Pickers in an e-commerce warehouse walk many kilometres a shift, pushing goods to the packing bench. They need a self-driving cart that recognises a picker, follows at walking pace, carries the goods and returns to the bench alone. It works among people on foot, in narrow aisles, on dry indoor floors with joints and short ramps. Pickers load it by hand from either side or from behind and start it from a standing position. Between trips it charges itself at a dock. It must also accept a charger's cable, and staff must be able to push it clear when it has no power. It uses the warehouse Wi-Fi.

| Item | Target or limit |
|---|---|
| Volume | 150 a year |
| Payload | 200 kg in one crate or stack, anywhere on the deck, its centre up to 250 mm above it |
| Goods | crates of 600 x 400 mm, placed lengthwise |
| Height of the loading surface | at most 400 mm |
| Length and width over all fittings | at most 950 x 750 mm |
| Turning on the spot | within a circle of 1.0 m |
| Own mass | at most 100 kg |
| Top speed | 1.5 m/s |
| Work between full charges | 8 hours at 100 W average |
| Ramps | up to 5%, laden |
| Floor lips | up to 5 mm, taken rolling |
| Stop from top speed, laden, response included | within 2 m, also down the ramp |
| Follow control and screen | 0.75 to 1.25 m above the floor |
| Safety standard | ISO 3691-4, driverless industrial trucks |

# The design

**What the floor and the load ask**

I calculate with 300 kg gross: 200 kg of goods and the full 100 kg allowed for the cart. Rolling drag is taken as 1.5%, or 44 N, and tyre friction as 0.6.

- Starting at 0.5 m/s² on the level: 300 x 0.5 + 44 = 194 N.
- Climbing 5%: 147 + 44 = 191 N.
- Braking at 0.8 m/s² down 5%: 240 + 147 - 44 = 343 N.

**1. Two driven wheels at mid-length, four casters**

The 1.0 m circle decides this. With the drive axle in the middle, the farthest points are the ends of the two safety edges, 442 mm out, so the cart turns in 885 mm. With the axle 250 mm further back, the front ones would be 658 mm out and the circle 1.32 m.

The casters are bolted to the frame and carry the goods. If an uneven floor leaves only two of them loaded, the drive wheels still take 60 kg, and each caster carries 240 / 2 = 120 kg. A crate against the side rim puts 120 + 200 x 68 / 360 = 158 kg on that side, and one caster may bear most of it. Whether its rating of 150 kg holds must be worked out; if not, it needs a stronger caster. The treads of their 100 mm wheels are crowned to ease swivelling under load.

**2. Sprung drive wheels that lead their pivots**

Rigid drive wheels would lose the floor at the foot of a ramp: with casters 505 mm apart, a 5% change of slope opens 505 / 4 x 0.05 = 6 mm under the middle. Each drive wheel therefore hangs on a rocker with 12 mm of travel each way, between rubber buffers.

A spring of 25 N/mm, compressed 20 mm, gives 500 N. It acts 65 mm from the pivot and the wheel 135 mm, so it adds 241 N at the wheel. With the drive's own weight that makes 295 N, wherever the cargo lies.

The pivot lies 135 mm behind the axle and 60 mm above the floor, so pulling lightens the wheels and braking loads them:

- Pulling: 2 x 0.6 x 295 / (1 + 0.6 x 60/135) = 280 N, against 194 N needed.
- Braking: the same with a minus sign gives 480 N, against 343 N.

With the pivots ahead of the wheels these figures would change places, and 280 N would not brake the laden cart at that rate down the ramp.

The rocker is an 8 mm S355 arm on a 20 mm shoulder screw. If a hump lifts the laden cart on its drive wheels, each carries 1,470 N, 47 mm outboard of the shoulder's root. That is 69 N m / 785 mm³ = 88 MPa. The arm's 36 x 8 mm waist takes 1,470 x 0.039 = 57 N m of twist: 87 MPa in shear, of 205 for S355.

**3. Motor and reducer**

The pull of 194 N needs 97 x 0.08 = 7.8 N m a wheel, and braking down the ramp 172 x 0.08 = 13.7 N m. A 400 W servo motor of 1.27 N m through 16:1 gives 18 N m rated after losses, and 36 N m peak. At 180 rpm the 160 mm wheel runs at 1.5 m/s. The reducer takes 40 N m, and its own bearing carries the wheel. Grip limits the drive before torque does.

Turning on the spot must also swing the casters round. I estimate about 50 N m laden. The reduced current limit leaves 250 N x 0.25 m = 62.5 N m.

Each motor has a holding brake. One Bowden cable from a locking knob lifts both without power.

**4. A tube frame under a thin deck**

The frame is welded from 25 x 25 x 2 mm S355 tube. Its corner posts stand on steel bridges over the casters, so load goes almost straight down. If all 2,000 N lands mid-span on one cross member, 350 mm between the rails, M = 175 N m and the stress is about 145 MPa.

The 3 mm aluminium deck lies directly on these tubes, and its largest unsupported field is 350 x 172 mm. An embossed tread gives grip, and the rim's top stands at 360 mm.

**5. Bowed skirts and a separate rim**

Front and rear skirts are rolled from 1.5 mm steel. A moulded body would need large tools for 150 carts a year. Knocks go into a band round the base plate and a lip inside the rim. The controls low on the left side sit in a pan on the frame, so the rear skirt comes off without unwiring them.

**6. Seeing and stopping**

A safety scanner looks through a slot in the front skirt at 125 mm. Higher on the mast it would miss a pallet of 144 mm or a person lying down. A safety edge runs below it. Two sonars look ahead and two back, and a depth camera in the mast head recognises the picker.

From 1.5 m/s the stop takes 0.15 x 1.5 + 1.5² / (2 x 0.8) = 1.63 m, inside a protective field of 1.9 m. The safety relay switches the field with speed and watches both wheels. The motors do the braking; the brakes stop the cart only after a fault.

Nothing scans the rear, and even at 0.15 m/s and 250 N a reversing cart could pin a leg against a rack. A second safety edge therefore runs across the rear skirt, just below the charging window, and the dock reaches 25 mm further to pass it. Reversing is held to 0.05 m/s, so that the cart stops within the edge's give: 0.15 x 0.05 + 0.05² / (2 x 0.8) = 9 mm. The edge's maker has yet to confirm that much give after switching.

Stop buttons stand on the head's front and on both sides of the rim, since a picker on the right can't reach the left one. The right one adds no width: the main switch stands out 18 mm further.

**7. Mast**

The column is a welded box of 2 mm sheet, 55 mm deep, on four M8 bolts. The follow button sits at 876 mm, and the screen's window spans about 950 to 1,095 mm. Cables run inside, through a rubber comb that grips each one.

**8. Energy and cables**

The battery holds 25.6 V x 40 Ah = 1,024 Wh, or 10 hours at 100 W. It stands low behind the drives, on 14 kg of ballast, a 35 mm steel plate. Without the plate, about 30 N forward or 75 N backward on the head would begin to lift a pair of the empty cart's casters; with it, that takes about 80 N or 90 N after a run ahead. Reversing into the dock swings the casters round, and the rear wheels then touch the floor 76 mm nearer the middle. The four casters bear 942 - 590 = 352 N, so this takes off 352 x 0.076 / 1.1 = 24 N, and about 65 N backward is enough. The 4 kg left below the mass limit are for the cables. Rear contacts and a side socket charge it through separate diode ports, so a flat cart still charges. Plugs of different kinds differ in size or code. Each motor cable has a loop for the rocker's travel.

**Making 150 a year without hard tools**

- Laser-cut, bent or rolled steel: base plate, bridges, stays, skirts, mast, battery tray; welded groups are powder-coated as one.
- Flame-cut steel, drilled and tapped: ballast plate.
- Sawn tube: posts, rails, cross members.
- Turned or milled S355: pivot blocks, bosses, spring seats. The boss is reamed after welding, since weld heat moves the bore.
- Aluminium: punched deck, bent electronics tray, rolled rim band, routed rim caps.
- Nylon powder printing: sonar holders and charge block, which follow the skirt's curve.
- Bought: motors, reducers, wheels, casters, bushes, buffers, battery, drivers, relay, scanner, computer, screen, camera, buttons.

**Putting it together, and getting back in**

1. Weld and coat frame, rockers, mast and rim.
2. Fit each rocker from the side, then its free spring; a set screw from above loads the spring.
3. Lower in each gearmotor, screw it to the arm, and add the wheel from outside.
4. Bolt on the casters and fit the side controls.
5. Fit the tested electronics tray, scanner, ballast and battery; lay the harness.
6. Bolt on the mast, then fit skirts and rim, and plug in their cables.
7. Set 295 N under each drive wheel by its set screw, which the deck will cover. Fit the deck; test brakes, fields and stop circuit.

For a battery change, the deck lifts by two finger holes and the rear skirt slides off.

**Check against the brief**

| Target | Verdict |
|---|---|
| 150 a year | needs no hard tools; hours and cost still to be worked out |
| 200 kg | frame met: 145 of 355 MPa; casters open, see 1; load test to follow |
| 600 x 400 mm crate | met: the deck is 658 mm long at the crate's width, and 536 mm wide |
| Loading height | met: 360 of 400 mm |
| Outside size | met: 850 x 663 of 950 x 750 mm, with safety edges, main switch and side stop buttons |
| 1.0 m circle | met: 885 mm; the laden turn is to be tested |
| 100 kg | 90 kg estimated; the pieces may add up to 96 kg, without cables; to be weighed |
| 1.5 m/s | met on the level; down the ramp it hangs on the weaker brakes |
| 8 hours | met by calculation: 10 hours |
| 5% ramp | met by calculation; only 0.3 m/s² is left for a start on it |
| 5 mm lips | to be tested, from at least 0.3 m/s |
| Stop within 2 m | 1.63 m calculated with the motors; with the brakes alone still to be worked out; both to be tested |
| Control heights | met: 876 and 950 to 1,095 mm, within 750 to 1,250 |
| ISO 3691-4 | to be assessed |
| Follows and returns alone, by Wi-Fi | sensors, computer and antennas are drawn; software still to be shown and tested |
| Pushed clear without power | brakes lift by hand; 44 N plus the drives' drag, still to be measured |

Weak spots, with the cure where someone could be hurt:

- From rest, the laden front casters climb only about 1 mm. The controller must then back off for a run-up. Reversing climbs no more, so the dock needs a floor without lips; the buyer has yet to be asked.
- The rear has no scanner, only its safety edge, so reversing stays at 0.05 m/s and 250 N.
- Turning on the spot, the flanks swing at up to 0.3 m/s, and no safety device senses a leg there. They need one, or a force shown to be harmless.
- On the empty cart, about 80 N forward or 90 N backward on the head begins to lift a pair of casters, even with the ballast. After reversing into the dock, about 65 N backward is enough. The push that tips it right over must be worked out, then tested; if someone leaning on the head can reach it, the casters must stand further apart.
- A brakes-only stop down the ramp, with 200 kg in a stack only 400 mm long against the mast, may lift the tail by some 25 mm until the cart stands. The empty cart's tail lifts even sooner. The holding brakes must be weak enough to keep it down in both cases; their torque has to be worked out with the ballast in, against the 2 m stop, and may cost speed down the ramp.
- The body is open below at the wheels, so it suits dry floors only.

The model that follows still lacks the weaker brakes and any sensing at the flanks. I won't release the cart until the brakes are in and the flanks are sensed or their force is shown to be harmless.

design.py (build123d, millimetres) builds the pieces and their assembly, and ends with product, the parts list, where each made piece names the folder of its shop programs. Its other words: bodies: what moves as one, the first standing still; joins: how the copies of a body hold; joints: a tree, each at 0 in the pose drawn; stops: copies that meet at the end of a range; couples: gears, screws, belts and cables; rolls: how it runs on the floor; springs: their two ends; cables: drawn only; order: each copy with the way it comes from, and how far; show: about six seconds of the product at work; along: threaded on before the wire is fixed; carries: the load of its use; yearly: how many are made in a year; spec: the ratings, loads, sizes and flows of such a product; drives: what moves each axis; tools: tool points with their payload. Part 1 of 4:

FILE: design.py
"""Person-following warehouse cart for 200 kg. x is the cart's right, y its way ahead, z up; the origin lies on the floor between the drive wheels."""

import math

from build123d import *


def sin(degrees):
    return math.sin(math.radians(degrees))


def cos(degrees):
    return math.cos(math.radians(degrees))


def tan(degrees):
    return math.tan(math.radians(degrees))


UP = (Align.CENTER, Align.CENTER, Align.MIN)
DOWN = (Align.CENTER, Align.CENTER, Align.MAX)
BOTH = (1, -1)  # right then left, front then rear
ABOVE, BELOW, AHEAD, BEHIND, RIGHT, LEFT = (0, 0, 1), (0, 0, -1), (0, 1, 0), (0, -1, 0), (1, 0, 0), (-1, 0, 0)
CLEAR = {3: 3.4, 4: 4.5, 5: 5.5, 6: 6.6, 8: 9}  # clearance holes, ISO 273 medium
LOOSE = {4: 5.5}  # holes that take up what rolling, bending and welding stray
PITCH = {3: 0.5, 4: 0.7, 5: 0.8, 6: 1, 8: 1.25, 16: 2}
CLINCH = {4: (5.4, 7.9, 2), 5: (6.4, 8.7, 2)}  # self-clinching nuts: hole, body, height
M4_SINK = 8.96  # head of ISO 10642 M4
LEAD_IN = 0.5
EDGE_BREAK = 0.25  # comes off the cut edges that a hand meets
SCREW_HOLE_MOST = 10  # any wider cut-out has its edges broken too
SLIP = 0.03  # comes off every spigot
SHEET = 2  # mast, head, trays
PLATE = 4  # base, bridges, stays, outriggers
THICK_PLATE = 6  # mast foot
GRIP = 0.4  # by so much rubber is drawn into its seat, and a clamp into its cable

# Body: straight sides, bowed ends, round corners
LENGTH, WIDTH = 800, 580
END_R, CORNER_R, END_ANGLE = 500, 40, 32.5
END_CENTRE = LENGTH / 2 - END_R
CORNER_FLAT = (WIDTH / 2 - CORNER_R - (END_R - CORNER_R) * sin(END_ANGLE)) / cos(END_ANGLE)  # a short straight between roll and corner
SIDE_RUN = END_CENTRE + (END_R - CORNER_R) * cos(END_ANGLE) - CORNER_FLAT * sin(END_ANGLE)
SKIRT_T, SKIRT_LOW, SKIRT_HIGH = 1.5, 35, 270
SKIRT_SEAM, SKIRT_SEAM_Y = 1.5, 150  # where front and rear skirt meet
OBLONG, OBLONG_Z = (146, 45), 95  # charging window, clear above the rear safety edge
SONAR_X, SONAR_Z, SONAR_PITCH, SONAR_PORT = 187, 149, 26, 13
FRONT_SONAR_X, FRONT_SONAR_Z = 60, 228  # their cones overlap in the middle of the lane
SCAN_SLOT_ANGLE, SCAN_SLOT_H, SCAN_Z = 26, 30, 125  # the scan plane meets a pallet (144) and a lying person (200, ISO 3691-4)
EDGE, EDGE_Z, EDGE_ANGLE, EDGE_LEAD_X, EDGE_GLAND = (25, 30), 52, 31, 62, 6  # safety edges on front and rear, at the height of a foot or a fork
SWITCH_Y, SWITCH_Z, SWITCH_HOLE = 185, 95, 16.2
SWITCH_PEG, SWITCH_PEG_AT = 3, 11.5  # keeps the switch from turning with its knob
STOP_HOLE, BUTTON_HOLE, ISOLATOR_D, ISOLATOR_FLAT = 22.3, 16.2, 32, 15
PANEL, PANEL_X, PANEL_Y, PANEL_Z, PANEL_PLAY = (240, 62), 255, -20, 214, 0.5  # a pan on the frame, behind a window in the left side
ON_PANEL = {"reset": -95, "charge": -50, "release": 0, "isolator": 48}
BACKING_INSET, BASE_BAND_TOP, BASE_BAND_END, LIP_T, LIP_LOW, LIP_H = 3, 45, 84, 3, 260, 30  # a knock on the skirt lands on base band and rim lip

# Rim and deck
TOP = 360
RIM_GAP, RIM_BAND_T, RIM_CAP_T, RIM_ROUND = 1, 3, 8, 5
RIM_WIDE, LEDGE_WIDE, LEDGE_T = 21, 42, 3
RIM_UNDER = TOP - RIM_CAP_T
DECK_UNDER = RIM_UNDER + LEDGE_T
DECK_T, DECK_PLAY, DECK_SCREW_INSET, DECK_SCREW_Y = 3, 1, 33, 110
TREAD_PITCH, TREAD_LUG, TREAD_H, TREAD_MARGIN = 29, (18, 3), 1.2, 17
FINGER_HOLE, FINGER_HOLES = 22, [(side * 120, -320) for side in BOTH]  # to lift the deck by, clear of the electrics
SIDE_STOP_Y, SIDE_STOP_Z = -190, 312  # a stop button stands out of each side of the rim, near the loading end
CAP_JOINT_Y = 270  # the rim's cap is welded up from two straights and two bows, and dressed flush

# Mast: a waisted column under a head that leans back
MAST_BACK, MAST_DEPTH, MAST_WIDE, WAIST_WIDE = 325, 55, 170, 126
MAST_FRONT = MAST_BACK + MAST_DEPTH
SEAM_Z, MAST_NECK, CREASE_Z, MAST_TOP, HEAD_LEAN = 810, 6, 915, 1110, 16
WAIST_HALF = (SEAM_Z - MAST_NECK - TOP) / 2
WAIST_SAG = (MAST_WIDE - WAIST_WIDE) / 2
WAIST_R = (WAIST_HALF**2 + WAIST_SAG**2) / (2 * WAIST_SAG)
WAIST_ANGLE = math.degrees(math.asin(WAIST_HALF / WAIST_R))
HEAD_FRONT, FACE_KNEE_Z, FACE_LEAN = 392, 935, 25  # front of the head
HEAD_INSIDE = MAST_WIDE - 2 * SHEET
HEAD_TOP_BACK = MAST_BACK - (MAST_TOP - CREASE_Z) * tan(HEAD_LEAN)
HEAD_TOP_FRONT = HEAD_FRONT - (MAST_TOP - FACE_KNEE_Z) * tan(FACE_LEAN)
COVER_PLAY, COVER_SCREW_X, COVER_SCREW_DROP, HEAD_RETURN = 0.8, 58, 21, 32
COVER_ANGLE_Z, COVER_ANGLE, COVER_ANGLE_HOLE = 840, (24, 26), 16  # leg, height
PEG_HOLE = 7.5  # the head of a screw in each cover angle stands in the cheek as a peg, so the cover keeps its play
STRIP, STRIP_Z, STRIP_WINDOW = (54, 326), 537, (30, 270)  # cable cover
STRIP_SCREWS = [(0, end * 150) for end in BOTH] + [(side * 22, 0) for side in BOTH]
BUTTON_Y, BUTTON_Z = 344, 876
SERVICE_Y, SERVICE_Z = 346, 922
ANTENNA_X, ANTENNA_Y, ANTENNA_HOLE, ANTENNA_KNUCKLE, ANTENNA_WHIP = 65, 293, 6.5, 28, 150
ANTENNA_BEND, ANTENNA_SWIVEL = 50, 135  # the left one
HEAD_STOP_Z = 862  # this stop button stands out of the head's front, for a palm from either side
CAMERA_Z, CAMERA, CAMERA_WINDOW, CAMERA_STUD_X, CAMERA_SCREWS, CAMERA_PLUG = 917, (90, 25, 25), (84, 19), 67, 45, (13, 7)
SCREEN, SCREEN_WINDOW, SCREEN_STUDS, SCREEN_EAR_T = (104, 168, 12), (90, 155), (118, 110), 3  # 7 inch, upright
FOOT, FOOT_Y, FOOT_BOLTS, FOOT_BOLT_Y, MAST_WAY = (236, 96), 338, (206, 56), 332, (106, 30)
SEAT, SEAT_Y, SEAT_T = (250, 134), 315, 8
MAST_PLATE_INSET = RIM_BAND_T + LIP_T + 3  # the rim passes over foot and seat
MAST_MID = MAST_BACK + MAST_DEPTH / 2
COMB_Z, COMB_T, COMB_DEEP, LANE_Y = 804, 4, 24, 344
LANES = {"follow": (-41, 3), "left antenna": (-27, 3), "screen supply": (-20, 4), "stop": (5, 4), "screen data": (20, 4), "right antenna": (27, 3), "camera": (34, 4),
         "service": (41, 4)}  # place and size of each cable in the column

# Frame
BASE_LOW, BASE_INSET = 28, BACKING_INSET + SHEET
BASE_TOP = BASE_LOW + PLATE
TUBE, TUBE_WALL, TUBE_R, VENT = 25, 2, 3, 4
RAIL_X, CORNER_POST_Y, DRIVE_POST_Y, CROSS_MEMBER_Y = 187.5, 265, 95, -102
RAIL_UNDER = DECK_UNDER - TUBE
MAST_LOW = RAIL_UNDER + THICK_PLATE
FRAME_INSIDE = RAIL_X - TUBE / 2
OUTRIGGER_HOLE = WIDTH / 2 - DECK_SCREW_INSET - RAIL_X - TUBE / 2
OUTRIGGER_EDGE, OUTRIGGER_WIDE, OUTRIGGER_H = 12, 30, 19
END_SCREW_Y = CORNER_POST_Y + TUBE / 2 + OUTRIGGER_HOLE
END_SCREW_X = math.sqrt((END_R - DECK_SCREW_INSET) ** 2 - (END_SCREW_Y - END_CENTRE) ** 2)
DECK_SCREWS = [(s * x, e * y) for x, y in ((WIDTH / 2 - DECK_SCREW_INSET, DECK_SCREW_Y), (END_SCREW_X, END_SCREW_Y)) for e in BOTH for s in BOTH]
STAY_H, STAY_FLANGE, STAY_HOLE, REAR_STAY_Z, FRONT_STAY_Z = 30, 52, 28, 150, (170, 240)
STAY_REACH = WIDTH / 2 - SKIRT_T - FRAME_INSIDE
STAYS = [(side, *stay) for stay in (  # side, place of its web, the way that the flange points
    *[(CORNER_POST_Y - TUBE / 2, z, (0, -1, 0)) for z in FRONT_STAY_Z], (TUBE / 2 - CORNER_POST_Y, REAR_STAY_Z, (0, 1, 0)),
    *[(DRIVE_POST_Y + TUBE / 2, z, (0, 1, 0)) for z in FRONT_STAY_Z]) for side in BOTH]
WHEEL_NOTCH_X, WHEEL_NOTCH, ARM_NOTCH = 192, 152, (16, 110)  # the last is where the rocker dips: wide, behind the axle

# Castors: all four are bolted to the frame and bear the cargo
CASTOR_D = 100  # wheel diameter
CASTOR_W = 32  # tread width
CASTOR_CROWN = 4  # the tread is crowned, so that the laden castor swivels lightly
CASTOR_H = 128  # total height, floor to plate top
CASTOR_PL = 100  # plate length
CASTOR_PW = 85  # plate width
CASTOR_PT = 3  # plate thickness
CASTOR_HX = 80  # bolt holes apart, along the plate's length
CASTOR_HY = 60  # bolt holes apart, along its width
CASTOR_HOLE = 9  # bolt hole
CASTOR_OFF = 38  # axle behind the swivel axis
CASTOR_HUB = 44  # hub length, between the fork's legs
CASTOR_AXLE = 10  # axle bolt
CASTOR_T = 2.5  # fork sheet thickness
CASTOR_RACE = 64  # diameter of the swivel bearing
CASTOR_RH = 10  # height of the swivel bearing
FRONT_CASTOR, REAR_CASTOR = (175, 255), (184, -250)
CASTOR_WELL, BRIDGE_SPAN, BRIDGE_WIDE = 182, 184, 90

# Drive; places along the axle run outward from the rocker arm's inner face
WHEEL_D, WHEEL_W, TRACK, TYRE_T, TYRE_CROWN, TYRE_ROUND = 160, 50, 500, 15, 1, 3
AXLE_Z, ARM_X, RATIO = WHEEL_D / 2, 207, 16
WHEEL_AT = TRACK / 2 - ARM_X
REDUCER_FLANGE, REDUCER_PCD, REDUCER_D, REDUCER_L, ADAPTER_L = (84, 10), 92, 64, 43, 35
OUTPUT_D, OUTPUT_PCD, OUTPUT_AT, DOWEL, REDUCER_TAP = 50, 40, 47, (6, 14), 12  # ISO 9409-1-40-4-M6
HUB_D, HUB_RIM_T, HUB_WEB, HUB_RECESS = WHEEL_D - 2 * TYRE_T, 6, 8, 3
MOTOR_FRAME, MOTOR_L, MOTOR_FLANGE_T, MOTOR_PILOT, MOTOR_PCD = 60, 120, 8, (50, 3), 70  # face of a 60-frame servo motor
MOTOR_SHAFT, MOTOR_KEY, MOTOR_GROOVE, RUNNING_FIT = (14, 30), (5, 20, 3, 2.3), 11, 0.02  # key DIN 6885: width, length, depth in shaft and hub
MOTOR_LEADS, GLAND_X, GLAND = {"motor": (-60, 6), "brake": (-105, 3), "encoder": (-148, 4)}, 12, (10, 8)  # where each leaves, and its size
LEVER_AT, LEVER, LEVER_PIN, LEVER_GAP, LEVER_EYE, LEVER_SWING = -129, (12, 3), 5, 5, 115, 10  # the brake's hand release

# Rockers: a spring presses each drive wheel down with 295 N, wherever the cargo lies. The wheel leads its pivot
PIVOT_Y, PIVOT_Z, ROCK = -135, 60, 5  # 5 degrees are 12 mm at the wheel, and follow a change of slope of 9%
ARM_T, ARM_HALF, ARM_ROUND, ARM_EYE = 8, 46, 8, 24
ARM_LOW, ARM_WAIST, ARM_HIGH, ARM_CROWN = PIVOT_Z - ARM_EYE, 72, 139, 20  # the spring stands on the waist, and the crown meets the upper buffer
NOSE_Y, NOSE_LOW, NOSE_H = 120, 75, 20  # the nose meets the lower buffer
PIVOT_D, PIVOT_L, PIVOT_THREAD, PIVOT_NECK, PIVOT_HEAD = 20, 60, (16, 22), (13.2, 4.8), (30, 14, 10)  # ISO 7379
PIVOT_BLOCK, PIVOT_FACE, PIVOT_SUNK, PIVOT_PLAY = (40, 50, 43), 203, 12, 0.3
BUSH, BOSS_D = (23, 21.5, 30, 1.5), 32  # outside, length, flange, its thickness
BOSS_PLAY = 0.4  # in the arm's laser-cut hole; the welding jig holds the boss square and in its place
BOSS_X = PIVOT_FACE + PIVOT_PLAY / 2 + BUSH[3]
BOSS_L = PIVOT_L - PIVOT_SUNK - PIVOT_PLAY - 2 * BUSH[3]
BUFFER, BUFFER_STUD, BUFFER_X = (20, 20), 10, ARM_X + ARM_T / 2
DRIVE_BAR_LOW, DRIVE_BAR_T, DRIVE_BAR_ROUND = 172, 8, 10
SPRING_Y, SPRING_D, SPRING_WIRE, SPRING_COILS, SPRING_FREE, SPRING_FITTED = -70, 30, 4.5, 10, 90, 70  # 25 N/mm: 500 N as fitted, 360 and 650 N on the buffers
SPRING_SEAT_T, SPRING_SPIGOT, PRELOAD_SOCKET, PRELOAD_SCREW = 5, (20, 5), (8.2, 4), (8, 40)  # the spring goes in free, and the screw sets it: 15 N at the wheel a turn

# Battery, electronics and sensors
BATTERY, BATTERY_Y, BATTERY_LIP, STRAP_Y, STRAP_W, STRAP_SCREWS, STRAP_REACH = (170, 250, 175), -180, 20, -150, 50, (216, 28), 238
BATTERY_PAD, PAD_SQUEEZED = (146, 8), 5.5  # length, thickness; the strap squeezes it by 31%
BALLAST, BALLAST_Y, BALLAST_EAR, BALLAST_SCREWS, BALLAST_TAP = (170, 270, 35), -190, 95, (110, 200), 14  # 14 kg, so that it takes a harder push on the head to tip the empty cart
BATTERY_LOW = BASE_TOP + BALLAST[2]  # underside of the battery's tray
PILLAR_D, PILLAR_L, PILLAR_TAP = 14, 130, 14
PILLARS = [(s * x, y) for x, y in ((150, 117), (38, 238)) for s in BOTH]
TRAY_WIDE, TRAY_REAR, TRAY_FRONT, TRAY_LIP = 340, 40, 284, 16
TRAY_UNDER = BASE_TOP + PILLAR_L
TRAY_TOP = TRAY_UNDER + SHEET
EAR_T, EAR_D = 3, 14
# The wider a plug, the nearer its rib lies to the right edge: so none enters the socket of another kind
POLES = {"Resistor": 2, "Bus": 3, "Logic": 4, "Field": 5, "Coil": 6, "Speed": 7, "Stop": 8, "STO": 10, "Encoder": 12, "Output": 28, "Input": 30}
PLUGS = {  # wide, thick, long, depth in its socket, rib from the right edge
    **{kind: (5 + 1.5 * poles, 6, 14, 7, 7 - k / 2) for k, (kind, poles) in enumerate(POLES.items())},
    **{kind: (wide, 11, 22, 10, rib) for kind, wide, rib in (("Return", 14, 10), ("Plus", 14, 4), ("Charge", 18, 3.5), ("Motor", 20, 3), ("Battery", 30, 2.5))},
    "RJ45": (11.7, 7, 26, 12, 5.85), "USB A": (12, 4.5, 28, 9, 0), "USB C": (8.3, 2.4, 24, 6.5, 0), "DC": (5.5, 5.5, 26, 9.5, 0), "SMA": (6.35, 6.35, 16, -3, 0)}
SMA_JACK, SMA_NUT, SMA_PITCH = 8, 8, 0.706  # 1/4-36
UNITS = {  # case, screws, sockets
    "Battery": (BATTERY, [], {"power": (0, 100, "Battery"), "data": (-60, 100, "Bus"), "dock": (0, -90, "Charge"), "cable": (-50, -40, "Charge")}),
    "Servo driver": ((96, 62, 34), [(-55, 0), (55, 0)], {"motor": (-30, -20, "Motor"), "encoder": (2, -22, "Encoder"), "resistor": (34, -22, "Resistor"), "plus": (-34, 4, "Plus"), "minus": (-10, 18, "Return"),
                                                         "torque off": (12, -2, "STO"), "bus in": (18, 20, "Bus"), "bus out": (38, 8, "Bus"), "speed": (-34, 22, "Speed")}),
    "Contactor": ((52, 50, 50), [(-14, -32), (14, 32)], {"in": (-14, 14, "Plus"), "coil": (14, 17, "Coil"), "bypass": (0, 0, "Resistor"), "right": (14, -14, "Plus"), "left": (-14, -14, "Plus")}),
    "Fuse block": ((56, 56, 30), [(-14, -35), (14, 35)], {"battery": (0, 18, "Battery"), "plus": (-14, -14, "Plus"), "right": (16, -16, "Return"), "left": (8, 0, "Return"), "logic": (-18, 2, "Logic")}),
    "Safety relay": ((96, 36, 60), [(-55, 0), (55, 0)], {"inputs": (-20.5, 9, "Input"), "head stop": (17.5, 9, "Stop"), "field": (37, 9, "Field"),
                                                         "left speed": (-37, -9, "Speed"), "right speed": (-17, -9, "Speed"), "outputs": (20, -9, "Output")}),
    "Computer": ((96, 116, 44), [(x, y) for x in (-55, 55) for y in (-40, 40)], {"supply": (-34, -30, "DC"), "link": (-34, -5, "USB A"), "lidar": (-34, 20, "RJ45"), "left antenna": (-38, 46, "SMA"),
                                                                                  "right antenna": (-22, 46, "SMA"), "screen": (-4, 46, "USB C"), "camera": (16, 46, "USB A"), "service": (36, 46, "USB A")}),
    "Resistor": ((50, 28, 16), [(-32, 0), (32, 0)], {}),
}
ON_TRAY = {"Servo driver-1": (105, 78), "Servo driver-2": (-105, 78), "Contactor-1": (0, 154), "Contactor-2": (0, 86), "Fuse block-1": (0, 226), "Safety relay-1": (105, 143), "Computer-1": (105, 222)}
SPARE_SOCKETS = [("Contactor-1", "left"), ("Contactor-1", "bypass"), ("Servo driver-2", "resistor")]
RESISTORS = [(side * 130, -62) for side in BOTH]  # on the base plate, which takes their heat
RESISTOR_SCREWS = [(x + u, y + v) for x, y in RESISTORS for u, v in UNITS["Resistor"][1]]
TRAY_SCREWS = [(x + u, y + v) for copy, (x, y) in ON_TRAY.items() for u, v in UNITS[copy[:-2]][1]]
BOARD, BOARD_HOLES, BOARD_HOLE, BOARD_ROUND, STANDOFF = (100, 70, 1.6), (90, 60), 3.2, 3, (4.2, 10)
BOARD_Z = TRAY_UNDER + STANDOFF[1]
BOARDS = {"Power board": (-105, 162), "Controller board": (-105, 240)}
HEADERS = {  # middle of each connector
    "Power board": {"input": (-30, -28), "switch": (-10, -28), "relay": (24, -28), "computer": (22, 28), "screen": (-2, 28), "controller": (-26, 28)},
    "Controller board": {"rear left": (-32, -28), "rear right": (-16, -28), "supply": (0, -28), "drives": (16, -28), "battery": (32, -28), "dock": (43, -6), "pilot": (-44, 4),
                         "front left": (-32, 28), "front right": (-16, 28), "button": (0, 28), "relay": (14, 28), "computer": (31.5, 27)},
}
BOARD_SCREWS = [(x + s * BOARD_HOLES[0] / 2, y + e * BOARD_HOLES[1] / 2) for x, y in BOARDS.values() for s in BOTH for e in BOTH]
LIDAR, LIDAR_SCAN, LIDAR_Y, LIDAR_SCREWS = (80, 95), 67, 354, 50
LIDAR_Z = SCAN_Z - LIDAR_SCAN
LIDAR_BRACKET_T, LIDAR_BRACKET_W, LIDAR_WEB_Y, LIDAR_FOOT, LIDAR_FOOT_SCREWS = 3, 90, 303, 40, [(-30, 278), (30, 278)]
SHROUD_Y, SHROUD_LOW, SHROUD_HIGH, SHROUD_PLAY = FRONT_CASTOR[1] + BRIDGE_WIDE / 2, 104, 200, 1.5  # shuts the scanner's slot off from the inside
SONAR_HOLDER, SONAR_CAPSULE, SONAR_STUDS, SONAR_BOARD_T = (46, 48, 11), 16, 38, 1.6
CHARGE_BLOCK, CHARGE_STUDS, CHARGE_FLOOR = (160, 76, 13), 64, 5.5
CONTACT, CONTACT_PITCH, CONTACT_SCREWS, CONTACT_SUNK = (112, 14, 3), 19, 80, 1
DOCK_SENSOR, DOCK_SENSOR_X = (10, 12, 14), 64  # barrel, collar, its length; they look straight back, into the lane between the rear sonars
POST_D, POST_BORE, POST_PROUD, POST_PLAY = 7, 4.2, 0.3, 0.4
POST_L = CHARGE_BLOCK[2] - CHARGE_FLOOR - CONTACT_SUNK + POST_PROUD
STUD_RELIEF = (5.5, 1.5)
BATTERY_SHEET, BATTERY_PLAY = 3, 1
LUG_T = 1

# Lengths of the frame's tubes
CORNER_POST_L, DRIVE_POST_L = RAIL_UNDER - CASTOR_H - PLATE, RAIL_UNDER - BASE_TOP
PIVOT_POST_L = DRIVE_POST_L - PIVOT_BLOCK[1]
RAIL_L, END_MEMBER_L, CROSS_MEMBER_L = 2 * CORNER_POST_Y - TUBE, 2 * RAIL_X + TUBE, 2 * FRAME_INSIDE

# Turned pieces as (diameter, place) or (diameter, place, chamfer); outside, then inside
PIVOT_BOSS = ([(BOSS_D, 0, LEAD_IN), (BOSS_D, BOSS_L, LEAD_IN)], [(BUSH[0], 0, LEAD_IN), (BUSH[0], BOSS_L, LEAD_IN)])
CONTACT_POST = ([(POST_D, 0), (POST_D, POST_L, 0.2)], [(POST_BORE, 0), (POST_BORE, POST_L)])
SPRING_SEAT = [(SPRING_D, -SPRING_SEAT_T), (SPRING_D, 0, LEAD_IN), (SPRING_SPIGOT[0], 0), (*SPRING_SPIGOT, 1)]
TRAY_PILLAR = [(PILLAR_D, 0, LEAD_IN), (PILLAR_D, PILLAR_L, LEAD_IN)]

# Bought parts
CAP_HEAD = {3: (5.5, 2.5), 4: (7, 3), 5: (8.5, 4), 6: (10, 5), 8: (13, 6)}  # ISO 4762: head, key
BUTTON_HEAD = {3: (5.7, 1.65, 2), 4: (7.6, 2.2, 2.5), 5: (9.5, 2.75, 3)}  # ISO 7380: head, height, key
NUT = {3: (5.5, 2.4, 4), 4: (7, 3.2, 5), 8: (13, 6.8, 9.2)}  # across flats, height, height with nylon ring
LUG_L, LUG_AXIS = 22, 3.2
LOCK_WASHER = (13.5, 8.7, 2.5)
LIDAR_BASE, LIDAR_LEADS = 50, (14, 20, 6)  # across, up, out
SONAR_SOCKET = 7
CAMERA_LEAD = (-LANES["camera"][0], 0, -CAMERA[2])
SCREEN_LEADS = (LANES["screen data"][0], -50, -SCREEN[2])
STOP_DEEP, STOP_NECK, STOP_HIGH, STOP_TRAVEL = 27, 11, 32, 5
ISOLATOR_DEEP, ISOLATOR_TERMINALS, CHARGE_SOCKET_DEEP = 40, 16, 32
RELEASE_DEEP, RELEASE_ROD, RELEASE_PULL = 56, (6, 48), 40
SWITCH_BODY, SWITCH_DEEP, SWITCH_COLLAR, SWITCH_KNOB, SWITCH_SPINDLE = 32, 16, (44, 22), (54, 28), 38
PANEL_DEEP = 26
ANTENNA_D, ANTENNA_TONGUE, ANTENNA_TAIL = 11, 4, 12
TUBE_PLUG, GROMMET_WALL = (3, 12), 2.5
CLIP, CLIP_EYE, CLIP_OUT, CLIP_Z = (12, 24), (4.5, 17), 6, 280  # foot, opening, its middle off the post, height


# ---------------------------------------------------------------- sketches


def walk(start, heading, steps, aside=0):
    """Edges of a line of straights (a length) and bends (radius, degrees to the left), set aside to its left."""
    at, edges = Vector(*start) + Vector(0, aside).rotate(Axis.Z, heading), []
    for step in steps:
        way = Vector(1, 0).rotate(Axis.Z, heading)
        if isinstance(step, tuple):
            radius, angle = step
            centre = at + way.rotate(Axis.Z, 90) * (math.copysign(radius, angle) - aside)
            middle, end = (centre + (at - centre).rotate(Axis.Z, part) for part in (angle / 2, angle))
            edges.append(Edge.make_three_point_arc(at, middle, end))
            heading += angle
        else:
            end = at + way * step
            edges.append(Edge.make_line(at, end))
        at = end
    return edges


def strip(start, heading, steps, thickness, aside=0):
    """Section of a bent sheet; the metal lies to the left of the line, so far aside."""
    right, left = walk(start, heading, steps, aside), walk(start, heading, steps, aside + thickness)
    return Face(Wire([*right, Edge.make_line(right[-1] @ 1, left[-1] @ 1), *left[::-1], Edge.make_line(left[0] @ 0, right[0] @ 0)]))


def folded(corners, thickness, radius):
    """Section of a sheet that is folded at these corners, with that inside radius."""
    legs = [Vector(*b) - Vector(*a) for a, b in zip(corners, corners[1:])]
    headings = [math.degrees(math.atan2(leg.Y, leg.X)) for leg in legs]
    steps = [legs[0].length]
    for leg, before, after in zip(legs[1:], headings, headings[1:]):
        angle = (after - before + 180) % 360 - 180
        bend = radius + thickness * (angle > 0)
        setback = bend * tan(abs(angle) / 2)
        steps[-1] -= setback
        steps += [(bend, angle), leg.length - setback]
    return strip(corners[0], headings[0], steps, thickness)


BOW = [(CORNER_R, 90 - END_ANGLE), CORNER_FLAT, (END_R, 2 * END_ANGLE), CORNER_FLAT, (CORNER_R, 90 - END_ANGLE)]  # from one side round an end to the other


def plan(inset=0):
    """The body seen from above, so far inside its skin."""
    sharp = inset >= CORNER_R - 4
    with BuildSketch() as outline:
        if sharp:
            Rectangle(WIDTH - 2 * inset, LENGTH)
            for end in BOTH:
                with Locations((0, end * END_CENTRE)):
                    Circle(END_R - inset, mode=Mode.INTERSECT)
            fillet(outline.vertices().filter_by(lambda v: abs(v.X) > 1 and abs(v.Y) > END_R / 2), CORNER_R / 2)
        else:
            add(Face(Wire(walk((WIDTH / 2, -SIDE_RUN), 90, 2 * [2 * SIDE_RUN, *BOW], inset))))
    return outline.sketch


def broken(profile):
    """A turned profile of (diameter, place) or (diameter, place, chamfer), as plain corners (radius, place)."""
    corners, out = [Vector(p[0] / 2, p[1]) for p in profile], []
    for k, (point, given) in enumerate(zip(corners, profile)):
        ways = [(corners[(k + step) % len(corners)] - point).normalized() * given[2] for step in (-1, 1)] if len(given) > 2 else [Vector()]
        out += [((point + way).X, (point + way).Y) for way in ways]
    return out


def turned(profile):
    """Half section about z, to be revolved."""
    return Face(Wire.make_polygon([(r, 0, z) for r, z in broken(profile)]))


def on_end(end, x, z):
    """A place on the inside of the bowed front (1) or rear (-1) skirt: z outward, y up."""
    angle = math.degrees(math.asin(x / END_R))
    out = Vector(sin(angle), end * cos(angle), 0)
    return Plane(Vector(0, end * END_CENTRE, z) + out * (END_R - SKIRT_T), Vector(0, 0, 1).cross(out), out).location


def on_side(side, x, y, z):
    """A place on a right (1) or left (-1) wall: z outward, y up."""
    return Plane((side * x, y, z), (0, side, 0), (side, 0, 0)).location


def facing(point, end, lean=0):
    """A place on a wall that looks ahead (1) or back (-1) and leans back so far: z outward, y up."""
    return Plane(point, (-end, 0, 0), (0, end * cos(lean), end * sin(lean))).location


def grid(pitch_x, pitch_y):
    return [(s * pitch_x / 2, e * pitch_y / 2) for s in BOTH for e in BOTH]


def circle_of(diameter, count, start=0):
    return [(diameter / 2 * cos(start + 360 * k / count), diameter / 2 * sin(start + 360 * k / count)) for k in range(count)]


# ---------------------------------------------------------------- places

FLIP = Rot(180, 0, 0)
SIDES = [Rot(0, 0, 0), Rot(0, 0, 180)]  # right, and turned half round for the left
SONARS = [on_end(end, side * x, z) for end, x, z in ((1, FRONT_SONAR_X, FRONT_SONAR_Z), (-1, SONAR_X, SONAR_Z)) for side in BOTH]
EDGE_LEAD = on_end(1, EDGE_LEAD_X, EDGE_Z)
REAR_EDGE_LEAD = SIDES[1] * EDGE_LEAD
CHARGER = on_end(-1, 0, OBLONG_Z)
STAY_PLACES = [Plane((side * FRAME_INSIDE, y, z), (side, 0, 0), Vector(side, 0, 0).cross(Vector(way))).location for side, y, z, way in STAYS]
SKIRT_SCREWS = [on_side(side, WIDTH / 2, y + way[1] * STAY_HOLE, z + way[2] * STAY_HOLE) for side, y, z, way in STAYS]
MAIN_SWITCH = on_side(1, WIDTH / 2, SWITCH_Y, SWITCH_Z)
PANEL_PLACE = on_side(-1, PANEL_X, PANEL_Y, PANEL_Z)
CONTROLS = {name: on_side(-1, PANEL_X, y, PANEL_Z) for name, y in ON_PANEL.items()}
STOPS = [facing((0, HEAD_FRONT, HEAD_STOP_Z), 1), *[on_side(side, WIDTH / 2, SIDE_STOP_Y, SIDE_STOP_Z) for side in (-1, 1)]]  # head, left, right
BUTTON = on_side(-1, MAST_WIDE / 2, BUTTON_Y, BUTTON_Z)
SERVICE = on_side(1, MAST_WIDE / 2, SERVICE_Y, SERVICE_Z)
CAMERA_PLACE = facing((0, HEAD_FRONT - SHEET, CAMERA_Z), 1)
SCREEN_PLACE = facing((0, (HEAD_FRONT + HEAD_TOP_FRONT) / 2, (FACE_KNEE_Z + MAST_TOP) / 2), 1, FACE_LEAN) * Pos(0, 0, -SHEET)
HEAD_STUDS = [CAMERA_PLACE * Pos(side * CAMERA_STUD_X, 0) for side in BOTH] + [SCREEN_PLACE * Pos(x, y) for x, y in grid(*SCREEN_STUDS)]
COVER_SCREWS = [facing((x, HEAD_TOP_BACK, MAST_TOP), -1, HEAD_LEAN) * Pos(0, -COVER_SCREW_DROP) for x in (-COVER_SCREW_X, 0, COVER_SCREW_X)]
CHEEK_SCREWS = [on_side(side, HEAD_INSIDE / 2 - COVER_PLAY, MAST_BACK + SHEET + COVER_ANGLE_HOLE, COVER_ANGLE_Z) for side in BOTH]
STRIP_PLACE = facing((0, MAST_BACK, STRIP_Z), -1)
ANTENNAS = [Pos(ANTENNA_X, ANTENNA_Y, MAST_TOP), Pos(-ANTENNA_X, ANTENNA_Y, MAST_TOP) * Rot(0, 0, ANTENNA_SWIVEL)]
CASTORS = [Pos(side * x, y, CASTOR_H) for x, y in (FRONT_CASTOR, REAR_CASTOR) for side in BOTH]
DRIVES = [side * on_side(1, ARM_X, 0, AXLE_Z) for side in SIDES]
LEVERS = [drive * Pos(0, 0, LEVER_AT) for drive in DRIVES]
PIVOTS = [on_side(side, PIVOT_FACE, PIVOT_Y, PIVOT_Z) for side in BOTH]
SPRING_FEET = [Pos(side * ARM_X, SPRING_Y, ARM_WAIST + SPRING_SEAT_T) for side in BOTH]
SPRING_HEADS = [foot * Pos(0, 0, SPRING_FITTED) for foot in SPRING_FEET]
LOWER_BUFFERS = [(side * BUFFER_X, NOSE_Y) for side in BOTH]
STRAP_BOLTS = [(x, STRAP_Y + y) for x, y in grid(*STRAP_SCREWS)]
BALLAST_BOLTS = [(x, BALLAST_Y + y) for x, y in grid(*BALLAST_SCREWS)]
REDUCER_SCREWS, MOTOR_SCREWS, WHEEL_SCREWS = [circle_of(pcd, 4, 45) for pcd in (REDUCER_PCD, MOTOR_PCD, OUTPUT_PCD)]
DOWEL_PLACE = Pos(0, OUTPUT_PCD / 2, OUTPUT_AT + HUB_WEB - DOWEL[1])  # pressed through the wheel's web, flush with its outside
CONTACT_BOLTS = grid(CONTACT_SCREWS, CONTACT_PITCH)
LUG_BOLTS = [CONTACT_BOLTS[2], CONTACT_BOLTS[1]]  # plus above, minus below
TRAILING = Rot(0, 0, 90)  # the forks, on the way ahead


# ---------------------------------------------------------------- skirt, rim and deck


def deburred(blank, *ways):
    """A cut sheet with its edges broken round the windows, and round the faces that lie furthest these ways."""
    with BuildPart() as sheet:
        add(blank)
        rims = [face.outer_wire() for way in ways for face in sheet.faces().group_by(Axis((0, 0, 0), way))[-1]]
        windows = [wire for face in sheet.faces() for wire in face.inner_wires() if wire.length > math.pi * SCREW_HOLE_MOST]
        chamfer(list(dict.fromkeys(edge for wire in rims + windows for edge in wire.edges())), EDGE_BREAK)
    return sheet.part


def skirt_shell(end):
    """The front or rear shell with its screw holes and sonar ports."""
    start = SKIRT_SEAM_Y + end * SKIRT_SEAM / 2
    leg = SIDE_RUN - end * start
    with BuildPart() as skirt:
        section = strip((end * WIDTH / 2, start), end * 90, [leg, *BOW, leg], SKIRT_T)
        extrude(Pos(0, 0, SKIRT_LOW) * section, SKIRT_HIGH - SKIRT_LOW, (0, 0, 1))
        with Locations(*SKIRT_SCREWS):
            Cylinder(LOOSE[4] / 2, 4 * SKIRT_T, mode=Mode.SUBTRACT)
        with Locations(*[sonar for sonar in SONARS if end * sonar.position.Y > 0]), GridLocations(SONAR_PITCH, 0, 2, 1):
            Cylinder(SONAR_PORT / 2, 4 * SKIRT_T, mode=Mode.SUBTRACT)
    return skirt.part


def rear_skirt_blank():
    with BuildPart() as skirt:
        add(skirt_shell(-1))
        with BuildSketch(Plane(CHARGER)):
            SlotOverall(*OBLONG)
        extrude(amount=10, both=True, mode=Mode.SUBTRACT)
        with BuildSketch(Plane(PANEL_PLACE)):
            RectangleRounded(PANEL[0] - 2 * SHEET, PANEL[1] - 2 * SHEET, 20)
        extrude(amount=WIDTH / 2 - PANEL_X, mode=Mode.SUBTRACT)
        with Locations(REAR_EDGE_LEAD):
            Cylinder((EDGE_GLAND + 0.5) / 2, 4 * SKIRT_T, mode=Mode.SUBTRACT)
    return skirt.part


def make_rear_skirt():
    return deburred(rear_skirt_blank(), ABOVE, BELOW, AHEAD)


def front_skirt_blank():
    with BuildPart() as skirt:
        add(skirt_shell(1))
        with BuildSketch(Plane((0, END_CENTRE, SCAN_Z), (sin(SCAN_SLOT_ANGLE), cos(SCAN_SLOT_ANGLE), 0), (cos(SCAN_SLOT_ANGLE), -sin(SCAN_SLOT_ANGLE), 0))):
            with Locations((END_R, 0)):
                Rectangle(8 * SKIRT_T, SCAN_SLOT_H)
        revolve(axis=Axis((0, END_CENTRE, 0), (0, 0, 1)), revolution_arc=2 * SCAN_SLOT_ANGLE, mode=Mode.SUBTRACT)
        with Locations(*[on_end(1, side * END_R * sin(SCAN_SLOT_ANGLE), SCAN_Z) for side in BOTH]):
            Cylinder(SCAN_SLOT_H / 2, 6 * SKIRT_T, mode=Mode.SUBTRACT)
        for place, hole in ((MAIN_SWITCH, SWITCH_HOLE), (MAIN_SWITCH * Pos(0, SWITCH_PEG_AT), SWITCH_PEG + 0.3), (EDGE_LEAD, EDGE_GLAND + 0.5)):
            with Locations(place):
                Cylinder(hole / 2, 4 * SKIRT_T, mode=Mode.SUBTRACT)
    return skirt.part


def make_front_skirt():
    return deburred(front_skirt_blank(), ABOVE, BELOW, BEHIND)


def hoop(inset, thickness, height, gap):
    """A strip rolled right round the body; its ends lie in front, so many degrees off the middle."""
    half = (END_R, END_ANGLE - gap)
    steps = [half, *BOW[3:], 2 * SIDE_RUN, *BOW, 2 * SIDE_RUN, *BOW[:2], half]
    with BuildPart() as band:
        extrude(strip((-END_R * sin(gap), END_CENTRE + END_R * cos(gap)), 180 + gap, steps, thickness, inset), height, (0, 0, 1))
    return band.part


def rim_band_blank():
    low = SKIRT_HIGH + RIM_GAP
    with BuildPart() as band:
        add(hoop(0, RIM_BAND_T, RIM_UNDER - low, 0.02))  # its seam is welded shut
        with Locations(*[Pos(0, 0, -low) * place for place in STOPS[1:]]):
            Cylinder(STOP_HOLE / 2, 3 * RIM_BAND_T, mode=Mode.SUBTRACT)
    return band.part


def make_rim_band():
    return deburred(rim_band_blank(), BELOW, AHEAD)  # the upper edge is welded to the cap


def make_rim_lip():
    return hoop(RIM_BAND_T, LIP_T, LIP_H, 0.2)  # left open, so that it springs into the band


def rim_opening(inset):
    """The opening of the rim at that inset, with the notch that the mast stands in."""
    with BuildSketch() as opening:
        add(plan(inset))
        with Locations((0, MAST_FRONT + DECK_PLAY)):
            RectangleRounded(MAST_WIDE + 4 * DECK_PLAY, 2 * MAST_DEPTH, 4.5, align=(Align.CENTER, Align.MAX))
    return opening.sketch


def cap_length(low, high, right=-WIDTH / 2):
    """So much of the rim's cap, between two places along the cart and to the right of one across it."""
    with BuildPart() as cap:
        extrude(plan(), RIM_CAP_T, (0, 0, 1))
        fillet(cap.edges().group_by(Axis.Z)[-1], RIM_ROUND)
        extrude(Pos(0, 0, LEDGE_T) * plan(RIM_WIDE), RIM_CAP_T, (0, 0, 1), mode=Mode.SUBTRACT)  # the deck lies in this rebate
        chamfer(cap.faces().sort_by(Axis.Z)[-1].inner_wires()[0].edges(), EDGE_BREAK)
        extrude(rim_opening(LEDGE_WIDE), RIM_CAP_T, (0, 0, 1), mode=Mode.SUBTRACT)
        with Locations(*DECK_SCREWS):
            Cylinder(CLEAR[5] / 2, LEDGE_T, align=UP, mode=Mode.SUBTRACT)
        with Locations((right - 1, low, -1)):
            Box(2 * WIDTH, high - low, 2 * RIM_CAP_T, align=Align.MIN, mode=Mode.INTERSECT)
    return cap.part


def make_rim_cap():
    return cap_length(-CAP_JOINT_Y, CAP_JOINT_Y, 0)


def make_front_rim_cap():
    return cap_length(CAP_JOINT_Y, LENGTH)


def make_rear_rim_cap():
    return cap_length(-LENGTH, -CAP_JOINT_Y)


def tread_lugs():
    """Middle and angle of each lug of the herringbone tread."""
    lugs, inset = [], RIM_WIDE + DECK_PLAY + TREAD_MARGIN
    for i in range(-9, 10):
        for j in range(-13, 14):
            x, y = (i + 0.5) * TREAD_PITCH, j * TREAD_PITCH
            on_deck = abs(x) < WIDTH / 2 - inset and math.hypot(x, abs(y) - END_CENTRE) < END_R - inset
            at_mast = abs(x) < MAST_WIDE / 2 + TREAD_MARGIN and y > MAST_BACK - TREAD_MARGIN
            at_hole = any(math.dist((x, y), hole) <= TREAD_MARGIN + room for holes, room in ((DECK_SCREWS, 3), (FINGER_HOLES, FINGER_HOLE / 2)) for hole in holes)
            if on_deck and not at_mast and not at_hole:
                lugs.append((x, y, 45 if (i + j) % 2 else -45))
    return lugs


def deck_blank():
    with BuildPart() as deck:
        extrude(plan(RIM_WIDE + DECK_PLAY), DECK_T, (0, 0, 1))
        with Locations((0, MAST_BACK - DECK_PLAY, 0)):
            Box(MAST_WIDE + 2 * DECK_PLAY, 2 * MAST_DEPTH, DECK_T, align=(Align.CENTER, Align.MIN, Align.MIN), mode=Mode.SUBTRACT)
        with Locations(*[(x, y, DECK_T) for x, y in DECK_SCREWS]):
            CounterSinkHole(CLEAR[4] / 2, M4_SINK / 2, counter_sink_angle=90)
        with Locations(*FINGER_HOLES):
            Hole(FINGER_HOLE / 2)
    return deck.part


def make_deck():
    with BuildPart() as lug:
        with BuildSketch():
            Rectangle(TREAD_LUG[0] + 2 * TREAD_H, TREAD_LUG[1] + 2 * TREAD_H)
        extrude(amount=TREAD_H, taper=45)
    with BuildPart() as deck:
        add(deburred(deck_blank(), ABOVE, BELOW))
        for z, mode in ((DECK_T, Mode.ADD), (0, Mode.SUBTRACT)):  # embossed: raised above, hollow below
            with Locations(*[Location((x, y, z), angle) for x, y, angle in tread_lugs()]):
                add(lug.part, mode=mode)
    return deck.part


# ---------------------------------------------------------------- mast


def mast_edge():
    """The column's right edge from its foot up: straight to the deck, the waist, and straight under the head."""
    knee, flat = 20, 3
    lead = knee * tan(WAIST_ANGLE / 2)
    radius = (WAIST_HALF - (lead + flat) * cos(WAIST_ANGLE)) / sin(WAIST_ANGLE)
    return [TOP - MAST_LOW - lead, (knee, WAIST_ANGLE), flat, (radius, -2 * WAIST_ANGLE), flat, (knee, WAIST_ANGLE), MAST_NECK - lead]


def mast_wall():
    with BuildSketch() as wall:
        edge = walk((MAST_WIDE / 2, MAST_LOW), 90, mast_edge())
        add(Face(Wire([*edge, *Wire.make_polygon([edge[-1] @ 1, (0, SEAM_Z), (0, MAST_LOW), edge[0] @ 0], close=False).edges()])))
        mirror(about=Plane.YZ)
    return wall.sketch


def mast_front_blank():
    with BuildPart() as wall:
        extrude(Plane.XZ.offset(-MAST_FRONT) * mast_wall(), SHEET, (0, -1, 0))
    return wall.part


def make_mast_front():
    return deburred(mast_front_blank(), AHEAD, BEHIND)


def mast_back_blank():
    with BuildPart() as wall:
        extrude(Plane.XZ.offset(-MAST_BACK) * mast_wall(), SHEET, (0, 1, 0))
        with BuildSketch(Plane(STRIP_PLACE)):
            RectangleRounded(*STRIP_WINDOW, 10)
            with Locations(*STRIP_SCREWS):
                Circle(CLINCH[4][0] / 2)
        extrude(amount=-SHEET, mode=Mode.SUBTRACT)
    return wall.part


def make_mast_back():
    return deburred(mast_back_blank(), AHEAD, BEHIND)


def make_mast_side():
    with BuildPart() as side:
        extrude(Plane.XZ * strip((MAST_WIDE / 2, MAST_LOW), 90, mast_edge(), SHEET), MAST_DEPTH / 2 - SHEET, both=True)
    return side.part


def mast_plate(size, y, bolt_hole):
    with BuildSketch() as plate:
        with Locations((0, y)):
            Rectangle(*size)
        with Locations((0, END_CENTRE)):
            Circle(END_R - MAST_PLATE_INSET, mode=Mode.INTERSECT)
        fillet(plate.vertices(), 5)
        with Locations((0, MAST_MID)):
            SlotOverall(*MAST_WAY, mode=Mode.SUBTRACT)
        with Locations((0, FOOT_BOLT_Y)), GridLocations(*FOOT_BOLTS, 2, 2):
            Circle(bolt_hole / 2, mode=Mode.SUBTRACT)
    return plate.sketch


def make_mast_foot():
    with BuildPart() as foot:
        extrude(mast_plate(FOOT, FOOT_Y, CLEAR[8]), THICK_PLATE)
    return foot.part


def cable_cover_blank():
    with BuildPart() as cover:
        with BuildSketch():
            RectangleRounded(*STRIP, 6)
            with Locations(*STRIP_SCREWS):
                Circle(CLEAR[4] / 2, mode=Mode.SUBTRACT)
        extrude(amount=SKIRT_T)
    return cover.part


def make_cable_cover():
    return deburred(cable_cover_blank(), ABOVE, BELOW)


def make_cable_comb():
    """Rubber, glued along the back of the column's neck. Plugs pass down before it; then each cable is pushed sideways into a slit that grips it."""
    with BuildPart() as comb:
        with BuildSketch() as outline:
            with Locations((0, MAST_BACK + SHEET)):
                Rectangle(HEAD_INSIDE + GRIP, COMB_DEEP, align=(Align.CENTER, Align.MIN))
            chamfer(outline.vertices(), 3)
            for x, d in LANES.values():
                with Locations((x, LANE_Y + COMB_DEEP / 2)):
                    SlotCenterToCenter(COMB_DEEP, d - GRIP, rotation=90, mode=Mode.SUBTRACT)
        extrude(amount=COMB_T)
    return comb.part


def head_front_line():
    """Chin, camera face and screen face, as (y, z)."""
    chin = SEAM_Z + (HEAD_FRONT - MAST_FRONT) / tan(FACE_LEAN)
    return [(MAST_FRONT, SEAM_Z), (HEAD_FRONT, chin), (HEAD_FRONT, FACE_KNEE_Z), (HEAD_TOP_FRONT, MAST_TOP)]


def head_face_blank():
    back = HEAD_TOP_BACK + SHEET / cos(HEAD_LEAN)
    line = [*head_front_line(), (back, MAST_TOP), (back + HEAD_RETURN * sin(HEAD_LEAN), MAST_TOP - HEAD_RETURN * cos(HEAD_LEAN))]
    with BuildPart() as face:
        extrude(Plane.YZ * folded(line, SHEET, SHEET), HEAD_INSIDE / 2, both=True)
        with BuildSketch(Plane(SCREEN_PLACE)):
            RectangleRounded(*SCREEN_WINDOW, 3)
        with BuildSketch(Plane(CAMERA_PLACE)):
            SlotOverall(*CAMERA_WINDOW)
        extrude(amount=SHEET, mode=Mode.SUBTRACT)
        for places, hole in ((HEAD_STUDS, 3), (STOPS[:1], STOP_HOLE), (ANTENNAS, ANTENNA_HOLE), (COVER_SCREWS, CLINCH[4][0])):
            with Locations(*places):
                Cylinder(hole / 2, 5 * SHEET, mode=Mode.SUBTRACT)
    return face.part


def make_head_face():
    return deburred(head_face_blank(), RIGHT, LEFT)


def head_cheek(y, z):
    with BuildSketch() as cheek:
        Polygon(*head_front_line(), (HEAD_TOP_BACK, MAST_TOP), (MAST_BACK, CREASE_Z), (MAST_BACK, SEAM_Z), align=None)
        fillet(cheek.vertices().filter_by(lambda v: v.Y > SEAM_Z + 1), 2 * SHEET)
        with Locations((y, z)):
            Circle(BUTTON_HOLE / 2, mode=Mode.SUBTRACT)
        with Locations((CHEEK_SCREWS[0].position.Y, COVER_ANGLE_Z)):
            Circle(PEG_HOLE / 2, mode=Mode.SUBTRACT)
    return Plane.YZ * cheek.sketch


def left_cheek_blank():
    with BuildPart() as cheek:
        extrude(head_cheek(BUTTON_Y, BUTTON_Z), SHEET, (1, 0, 0))
    return cheek.part


def make_left_cheek():
    return deburred(left_cheek_blank(), RIGHT, LEFT)


def right_cheek_blank():
    with BuildPart() as cheek:
        extrude(head_cheek(SERVICE_Y, SERVICE_Z), SHEET, (1, 0, 0))
    return cheek.part


def make_right_cheek():
    return deburred(right_cheek_blank(), RIGHT, LEFT)


def head_cover_blank():
    drop = 2.5
    line = [(HEAD_TOP_BACK + drop * tan(HEAD_LEAN), MAST_TOP - drop), (MAST_BACK, CREASE_Z), (MAST_BACK, SEAM_Z + COVER_PLAY)]
    with BuildPart() as cover:
        extrude(Plane.YZ * folded(line, SHEET, SHEET), HEAD_INSIDE / 2 - COVER_PLAY, both=True)
        with Locations(*COVER_SCREWS):
            Cylinder(LOOSE[4] / 2, 3 * SHEET, mode=Mode.SUBTRACT)
    return cover.part


def make_head_cover():
    return deburred(head_cover_blank(), RIGHT, LEFT, ABOVE, BELOW)


def make_cover_angle():
    leg, height = COVER_ANGLE
    with BuildPart() as angle:
        extrude(folded([(-leg, 0), (0, 0), (0, leg)], SHEET, SHEET), height / 2, both=True)
        with Locations(on_side(1, 0, COVER_ANGLE_HOLE, 0)):
            Cylinder(CLINCH[4][0] / 2, 3 * SHEET, mode=Mode.SUBTRACT)
    return angle.part


def make_camera_bracket():
    inside, deep, reach = CAMERA[0] / 2 + 3, -CAMERA[2], CAMERA_STUD_X + 8
    with BuildPart() as bracket:
        extrude(Plane.XZ * folded([(reach, 0), (inside, 0), (inside, deep), (-inside, deep), (-inside, 0), (-reach, 0)], SHEET, SHEET), CAMERA[1] / 2, both=True)
        with BuildSketch(), GridLocations(2 * CAMERA_STUD_X, 0, 2, 1):  # slots, since four bends lie between them
            SlotCenterToCenter(1.5, CLEAR[3])
        extrude(amount=-SHEET, mode=Mode.SUBTRACT)
        with GridLocations(CAMERA_SCREWS, 0, 2, 1):
            Hole(CLEAR[3] / 2)
        with BuildSketch(Plane.XY.offset(deep)), Locations(CAMERA_LEAD[:2]):  # for the camera's upright USB C plug
            SlotOverall(*CAMERA_PLUG, rotation=90)
        extrude(amount=-SHEET, mode=Mode.SUBTRACT)
    return bracket.part

# ---------------------------------------------------------------- frame


def base_plate_blank():
    with BuildPart() as base:
        with BuildSketch():
            add(plan(BASE_INSET))
            with Locations(*[(castor.position.X, castor.position.Y) for castor in CASTORS]):
                Circle(CASTOR_WELL / 2, mode=Mode.SUBTRACT)
            with GridLocations(2 * WHEEL_NOTCH_X + WIDTH / 2, 0, 2, 1):
                RectangleRounded(WIDTH / 2, WHEEL_NOTCH, 6, mode=Mode.SUBTRACT)
            with GridLocations(2 * BUFFER_X, 0, 2, 1):
                RectangleRounded(*ARM_NOTCH, 6, align=(Align.CENTER, Align.MAX), mode=Mode.SUBTRACT)
            for places, hole in ((PILLARS + LIDAR_FOOT_SCREWS + BALLAST_BOLTS, CLEAR[5]), (RESISTOR_SCREWS, 4), (LOWER_BUFFERS, 6)):  # M4 and M6
                with Locations(*places):
                    Circle(hole / 2, mode=Mode.SUBTRACT)
        extrude(amount=PLATE)
    return base.part


def make_base_plate():
    return deburred(base_plate_blank(), ABOVE, BELOW)


def base_band_blank():
    """Runs round one end of the base plate, from wheel to wheel."""
    leg = SIDE_RUN - BASE_BAND_END
    with BuildPart() as band:
        extrude(strip((WIDTH / 2, BASE_BAND_END), 90, [leg, *BOW, leg], SHEET, BACKING_INSET), BASE_BAND_TOP - BASE_LOW, (0, 0, 1))
    return band.part


def make_base_band():
    return deburred(base_band_blank(), ABOVE, BELOW)


def make_castor_bridge():
    """Stands on the base plate over a castor's well; z = 0 is its underside."""
    half, high = BRIDGE_SPAN / 2, CASTOR_H - BASE_TOP
    with BuildPart() as bridge:
        extrude(Plane.XZ * folded([(-half, -high), (-half, 0), (half, 0), (half, -high)], PLATE, PLATE), BRIDGE_WIDE / 2, both=True)
        with GridLocations(CASTOR_HX, CASTOR_HY, 2, 2):
            Hole(CLEAR[8] / 2)
    return bridge.part


def tube(length):
    """Square tube along z, with a vent hole for the welder."""
    with BuildPart() as piece:
        with BuildSketch():
            RectangleRounded(TUBE, TUBE, TUBE_R)
            RectangleRounded(TUBE - 2 * TUBE_WALL, TUBE - 2 * TUBE_WALL, TUBE_R - TUBE_WALL, mode=Mode.SUBTRACT)
        extrude(amount=length)
        with Locations(on_side(1, TUBE / 2, 0, 2 * TUBE)):
            Cylinder(VENT / 2, 3 * TUBE_WALL, mode=Mode.SUBTRACT)
    return piece.part


def make_corner_post():
    return tube(CORNER_POST_L)


def make_drive_post():
    return tube(DRIVE_POST_L)


def make_pivot_post():
    return tube(PIVOT_POST_L)


def make_rail():
    return tube(RAIL_L)


def make_end_member():
    return tube(END_MEMBER_L)


def make_cross_member():
    return tube(CROSS_MEMBER_L)


def make_outrigger():
    """An angle, so that it bears on most of the height of the tube when someone steps on the rim."""
    web = OUTRIGGER_WIDE - OUTRIGGER_EDGE
    with BuildPart() as arm:
        extrude(Plane.YZ * folded([(web, -OUTRIGGER_H), (web, 0), (-OUTRIGGER_EDGE, 0)], PLATE, 1.5 * PLATE), OUTRIGGER_HOLE + OUTRIGGER_EDGE, (1, 0, 0))
        with Locations((OUTRIGGER_HOLE, 0)):
            Hole(4 / 2)  # M4
    return arm.part


def make_mast_seat():
    with BuildPart() as seat:
        extrude(mast_plate(SEAT, SEAT_Y, 8), SEAT_T)  # M8
    return seat.part


def make_skirt_stay():
    with BuildPart() as stay:
        extrude(folded([(0, 0), (STAY_REACH, 0), (STAY_REACH, STAY_FLANGE)], PLATE, PLATE), STAY_H / 2, both=True)
        with Locations(on_side(1, STAY_REACH, STAY_HOLE, 0)):
            Cylinder(4 / 2, 3 * PLATE, mode=Mode.SUBTRACT)  # M4
    return stay.part


def make_drive_bar():
    """Ties pivot post to drive post, and holds the spring's screw and the buffer that ends the drive wheel's way up. The origin lies on the buffer."""
    with BuildPart() as bar:
        with BuildSketch() as outline:
            with Locations((FRAME_INSIDE - BUFFER_X, PIVOT_Y + TUBE / 2)):
                Rectangle(BUFFER_X + BUFFER[0] / 2 - FRAME_INSIDE, DRIVE_POST_Y - PIVOT_Y - TUBE, align=Align.MIN)
            fillet(outline.vertices().group_by(Axis.X)[-1], DRIVE_BAR_ROUND)
            Circle(6 / 2, mode=Mode.SUBTRACT)  # M6
            with Locations((ARM_X - BUFFER_X, SPRING_Y)):
                Circle(PRELOAD_SCREW[0] / 2, mode=Mode.SUBTRACT)  # M8
        extrude(amount=DRIVE_BAR_T / 2, both=True)
    return bar.part


def make_side_panel():
    """Holds the controls of the left side, so that they stay wired when the skirt is drawn off."""
    deep, bend = WIDTH / 2 - SKIRT_T - PANEL_PLAY - PANEL_X, 2 * SHEET
    with BuildPart() as pan:
        for plane, (span, wide) in ((Plane.XZ, PANEL), (Plane.YZ, PANEL[::-1])):
            line = [(-span / 2, deep), (-span / 2, -SHEET), (span / 2, -SHEET), (span / 2, deep)]
            extrude(plane * folded(line, SHEET, SHEET), wide / 2 - bend, both=True)
        with BuildSketch():
            with Locations((PANEL_Y - ON_PANEL["isolator"], 0)):
                Circle(ISOLATOR_D / 2 + 0.15)
                Rectangle(2 * ISOLATOR_FLAT + 0.3, 2 * ISOLATOR_D, mode=Mode.INTERSECT)  # the flats keep it from turning
            for name, hole in (("reset", BUTTON_HOLE), ("charge", STOP_HOLE), ("release", BUTTON_HOLE)):
                with Locations((PANEL_Y - ON_PANEL[name], 0)):
                    Circle(hole / 2)
        extrude(amount=-SHEET, mode=Mode.SUBTRACT)
    return pan.part


def make_panel_stay():
    with BuildPart() as stay:
        with BuildSketch():
            Rectangle(PANEL_X - SHEET - FRAME_INSIDE, STAY_H, align=(Align.MAX, Align.CENTER))
        extrude(amount=PLATE)
    return stay.part


def make_lidar_shroud():
    """A channel that lies open toward the slot; the scanner's head looks up through its floor."""
    front, half = LENGTH / 2, WIDTH / 2 - 8
    line = [(front, SHROUD_HIGH), (SHROUD_Y, SHROUD_HIGH), (SHROUD_Y, SHROUD_LOW), (front, SHROUD_LOW)]
    with BuildPart() as shroud:
        extrude(Plane.YZ * folded(line, SKIRT_T, SKIRT_T), half, both=True)
        extrude(plan(SKIRT_T + SHROUD_PLAY), SKIRT_HIGH, (0, 0, 1), mode=Mode.INTERSECT)
        with BuildSketch(Plane.XY.offset(SHROUD_LOW)), Locations((0, LIDAR_Y - LIDAR[0] / 2 - SHROUD_PLAY)):
            RectangleRounded(LIDAR[0] + 2 * SHROUD_PLAY, 2 * LIDAR[0], 5, align=(Align.CENTER, Align.MIN))
        extrude(amount=SKIRT_T, mode=Mode.SUBTRACT)
        with Locations((WIDTH / 2, SHROUD_Y, SWITCH_Z)):  # the main switch passes here as the skirt slides on
            Box(2 * (SKIRT_T + SWITCH_DEEP + SHROUD_PLAY), LENGTH, SWITCH_BODY + 2 * SHROUD_PLAY, mode=Mode.SUBTRACT)
    return shroud.part
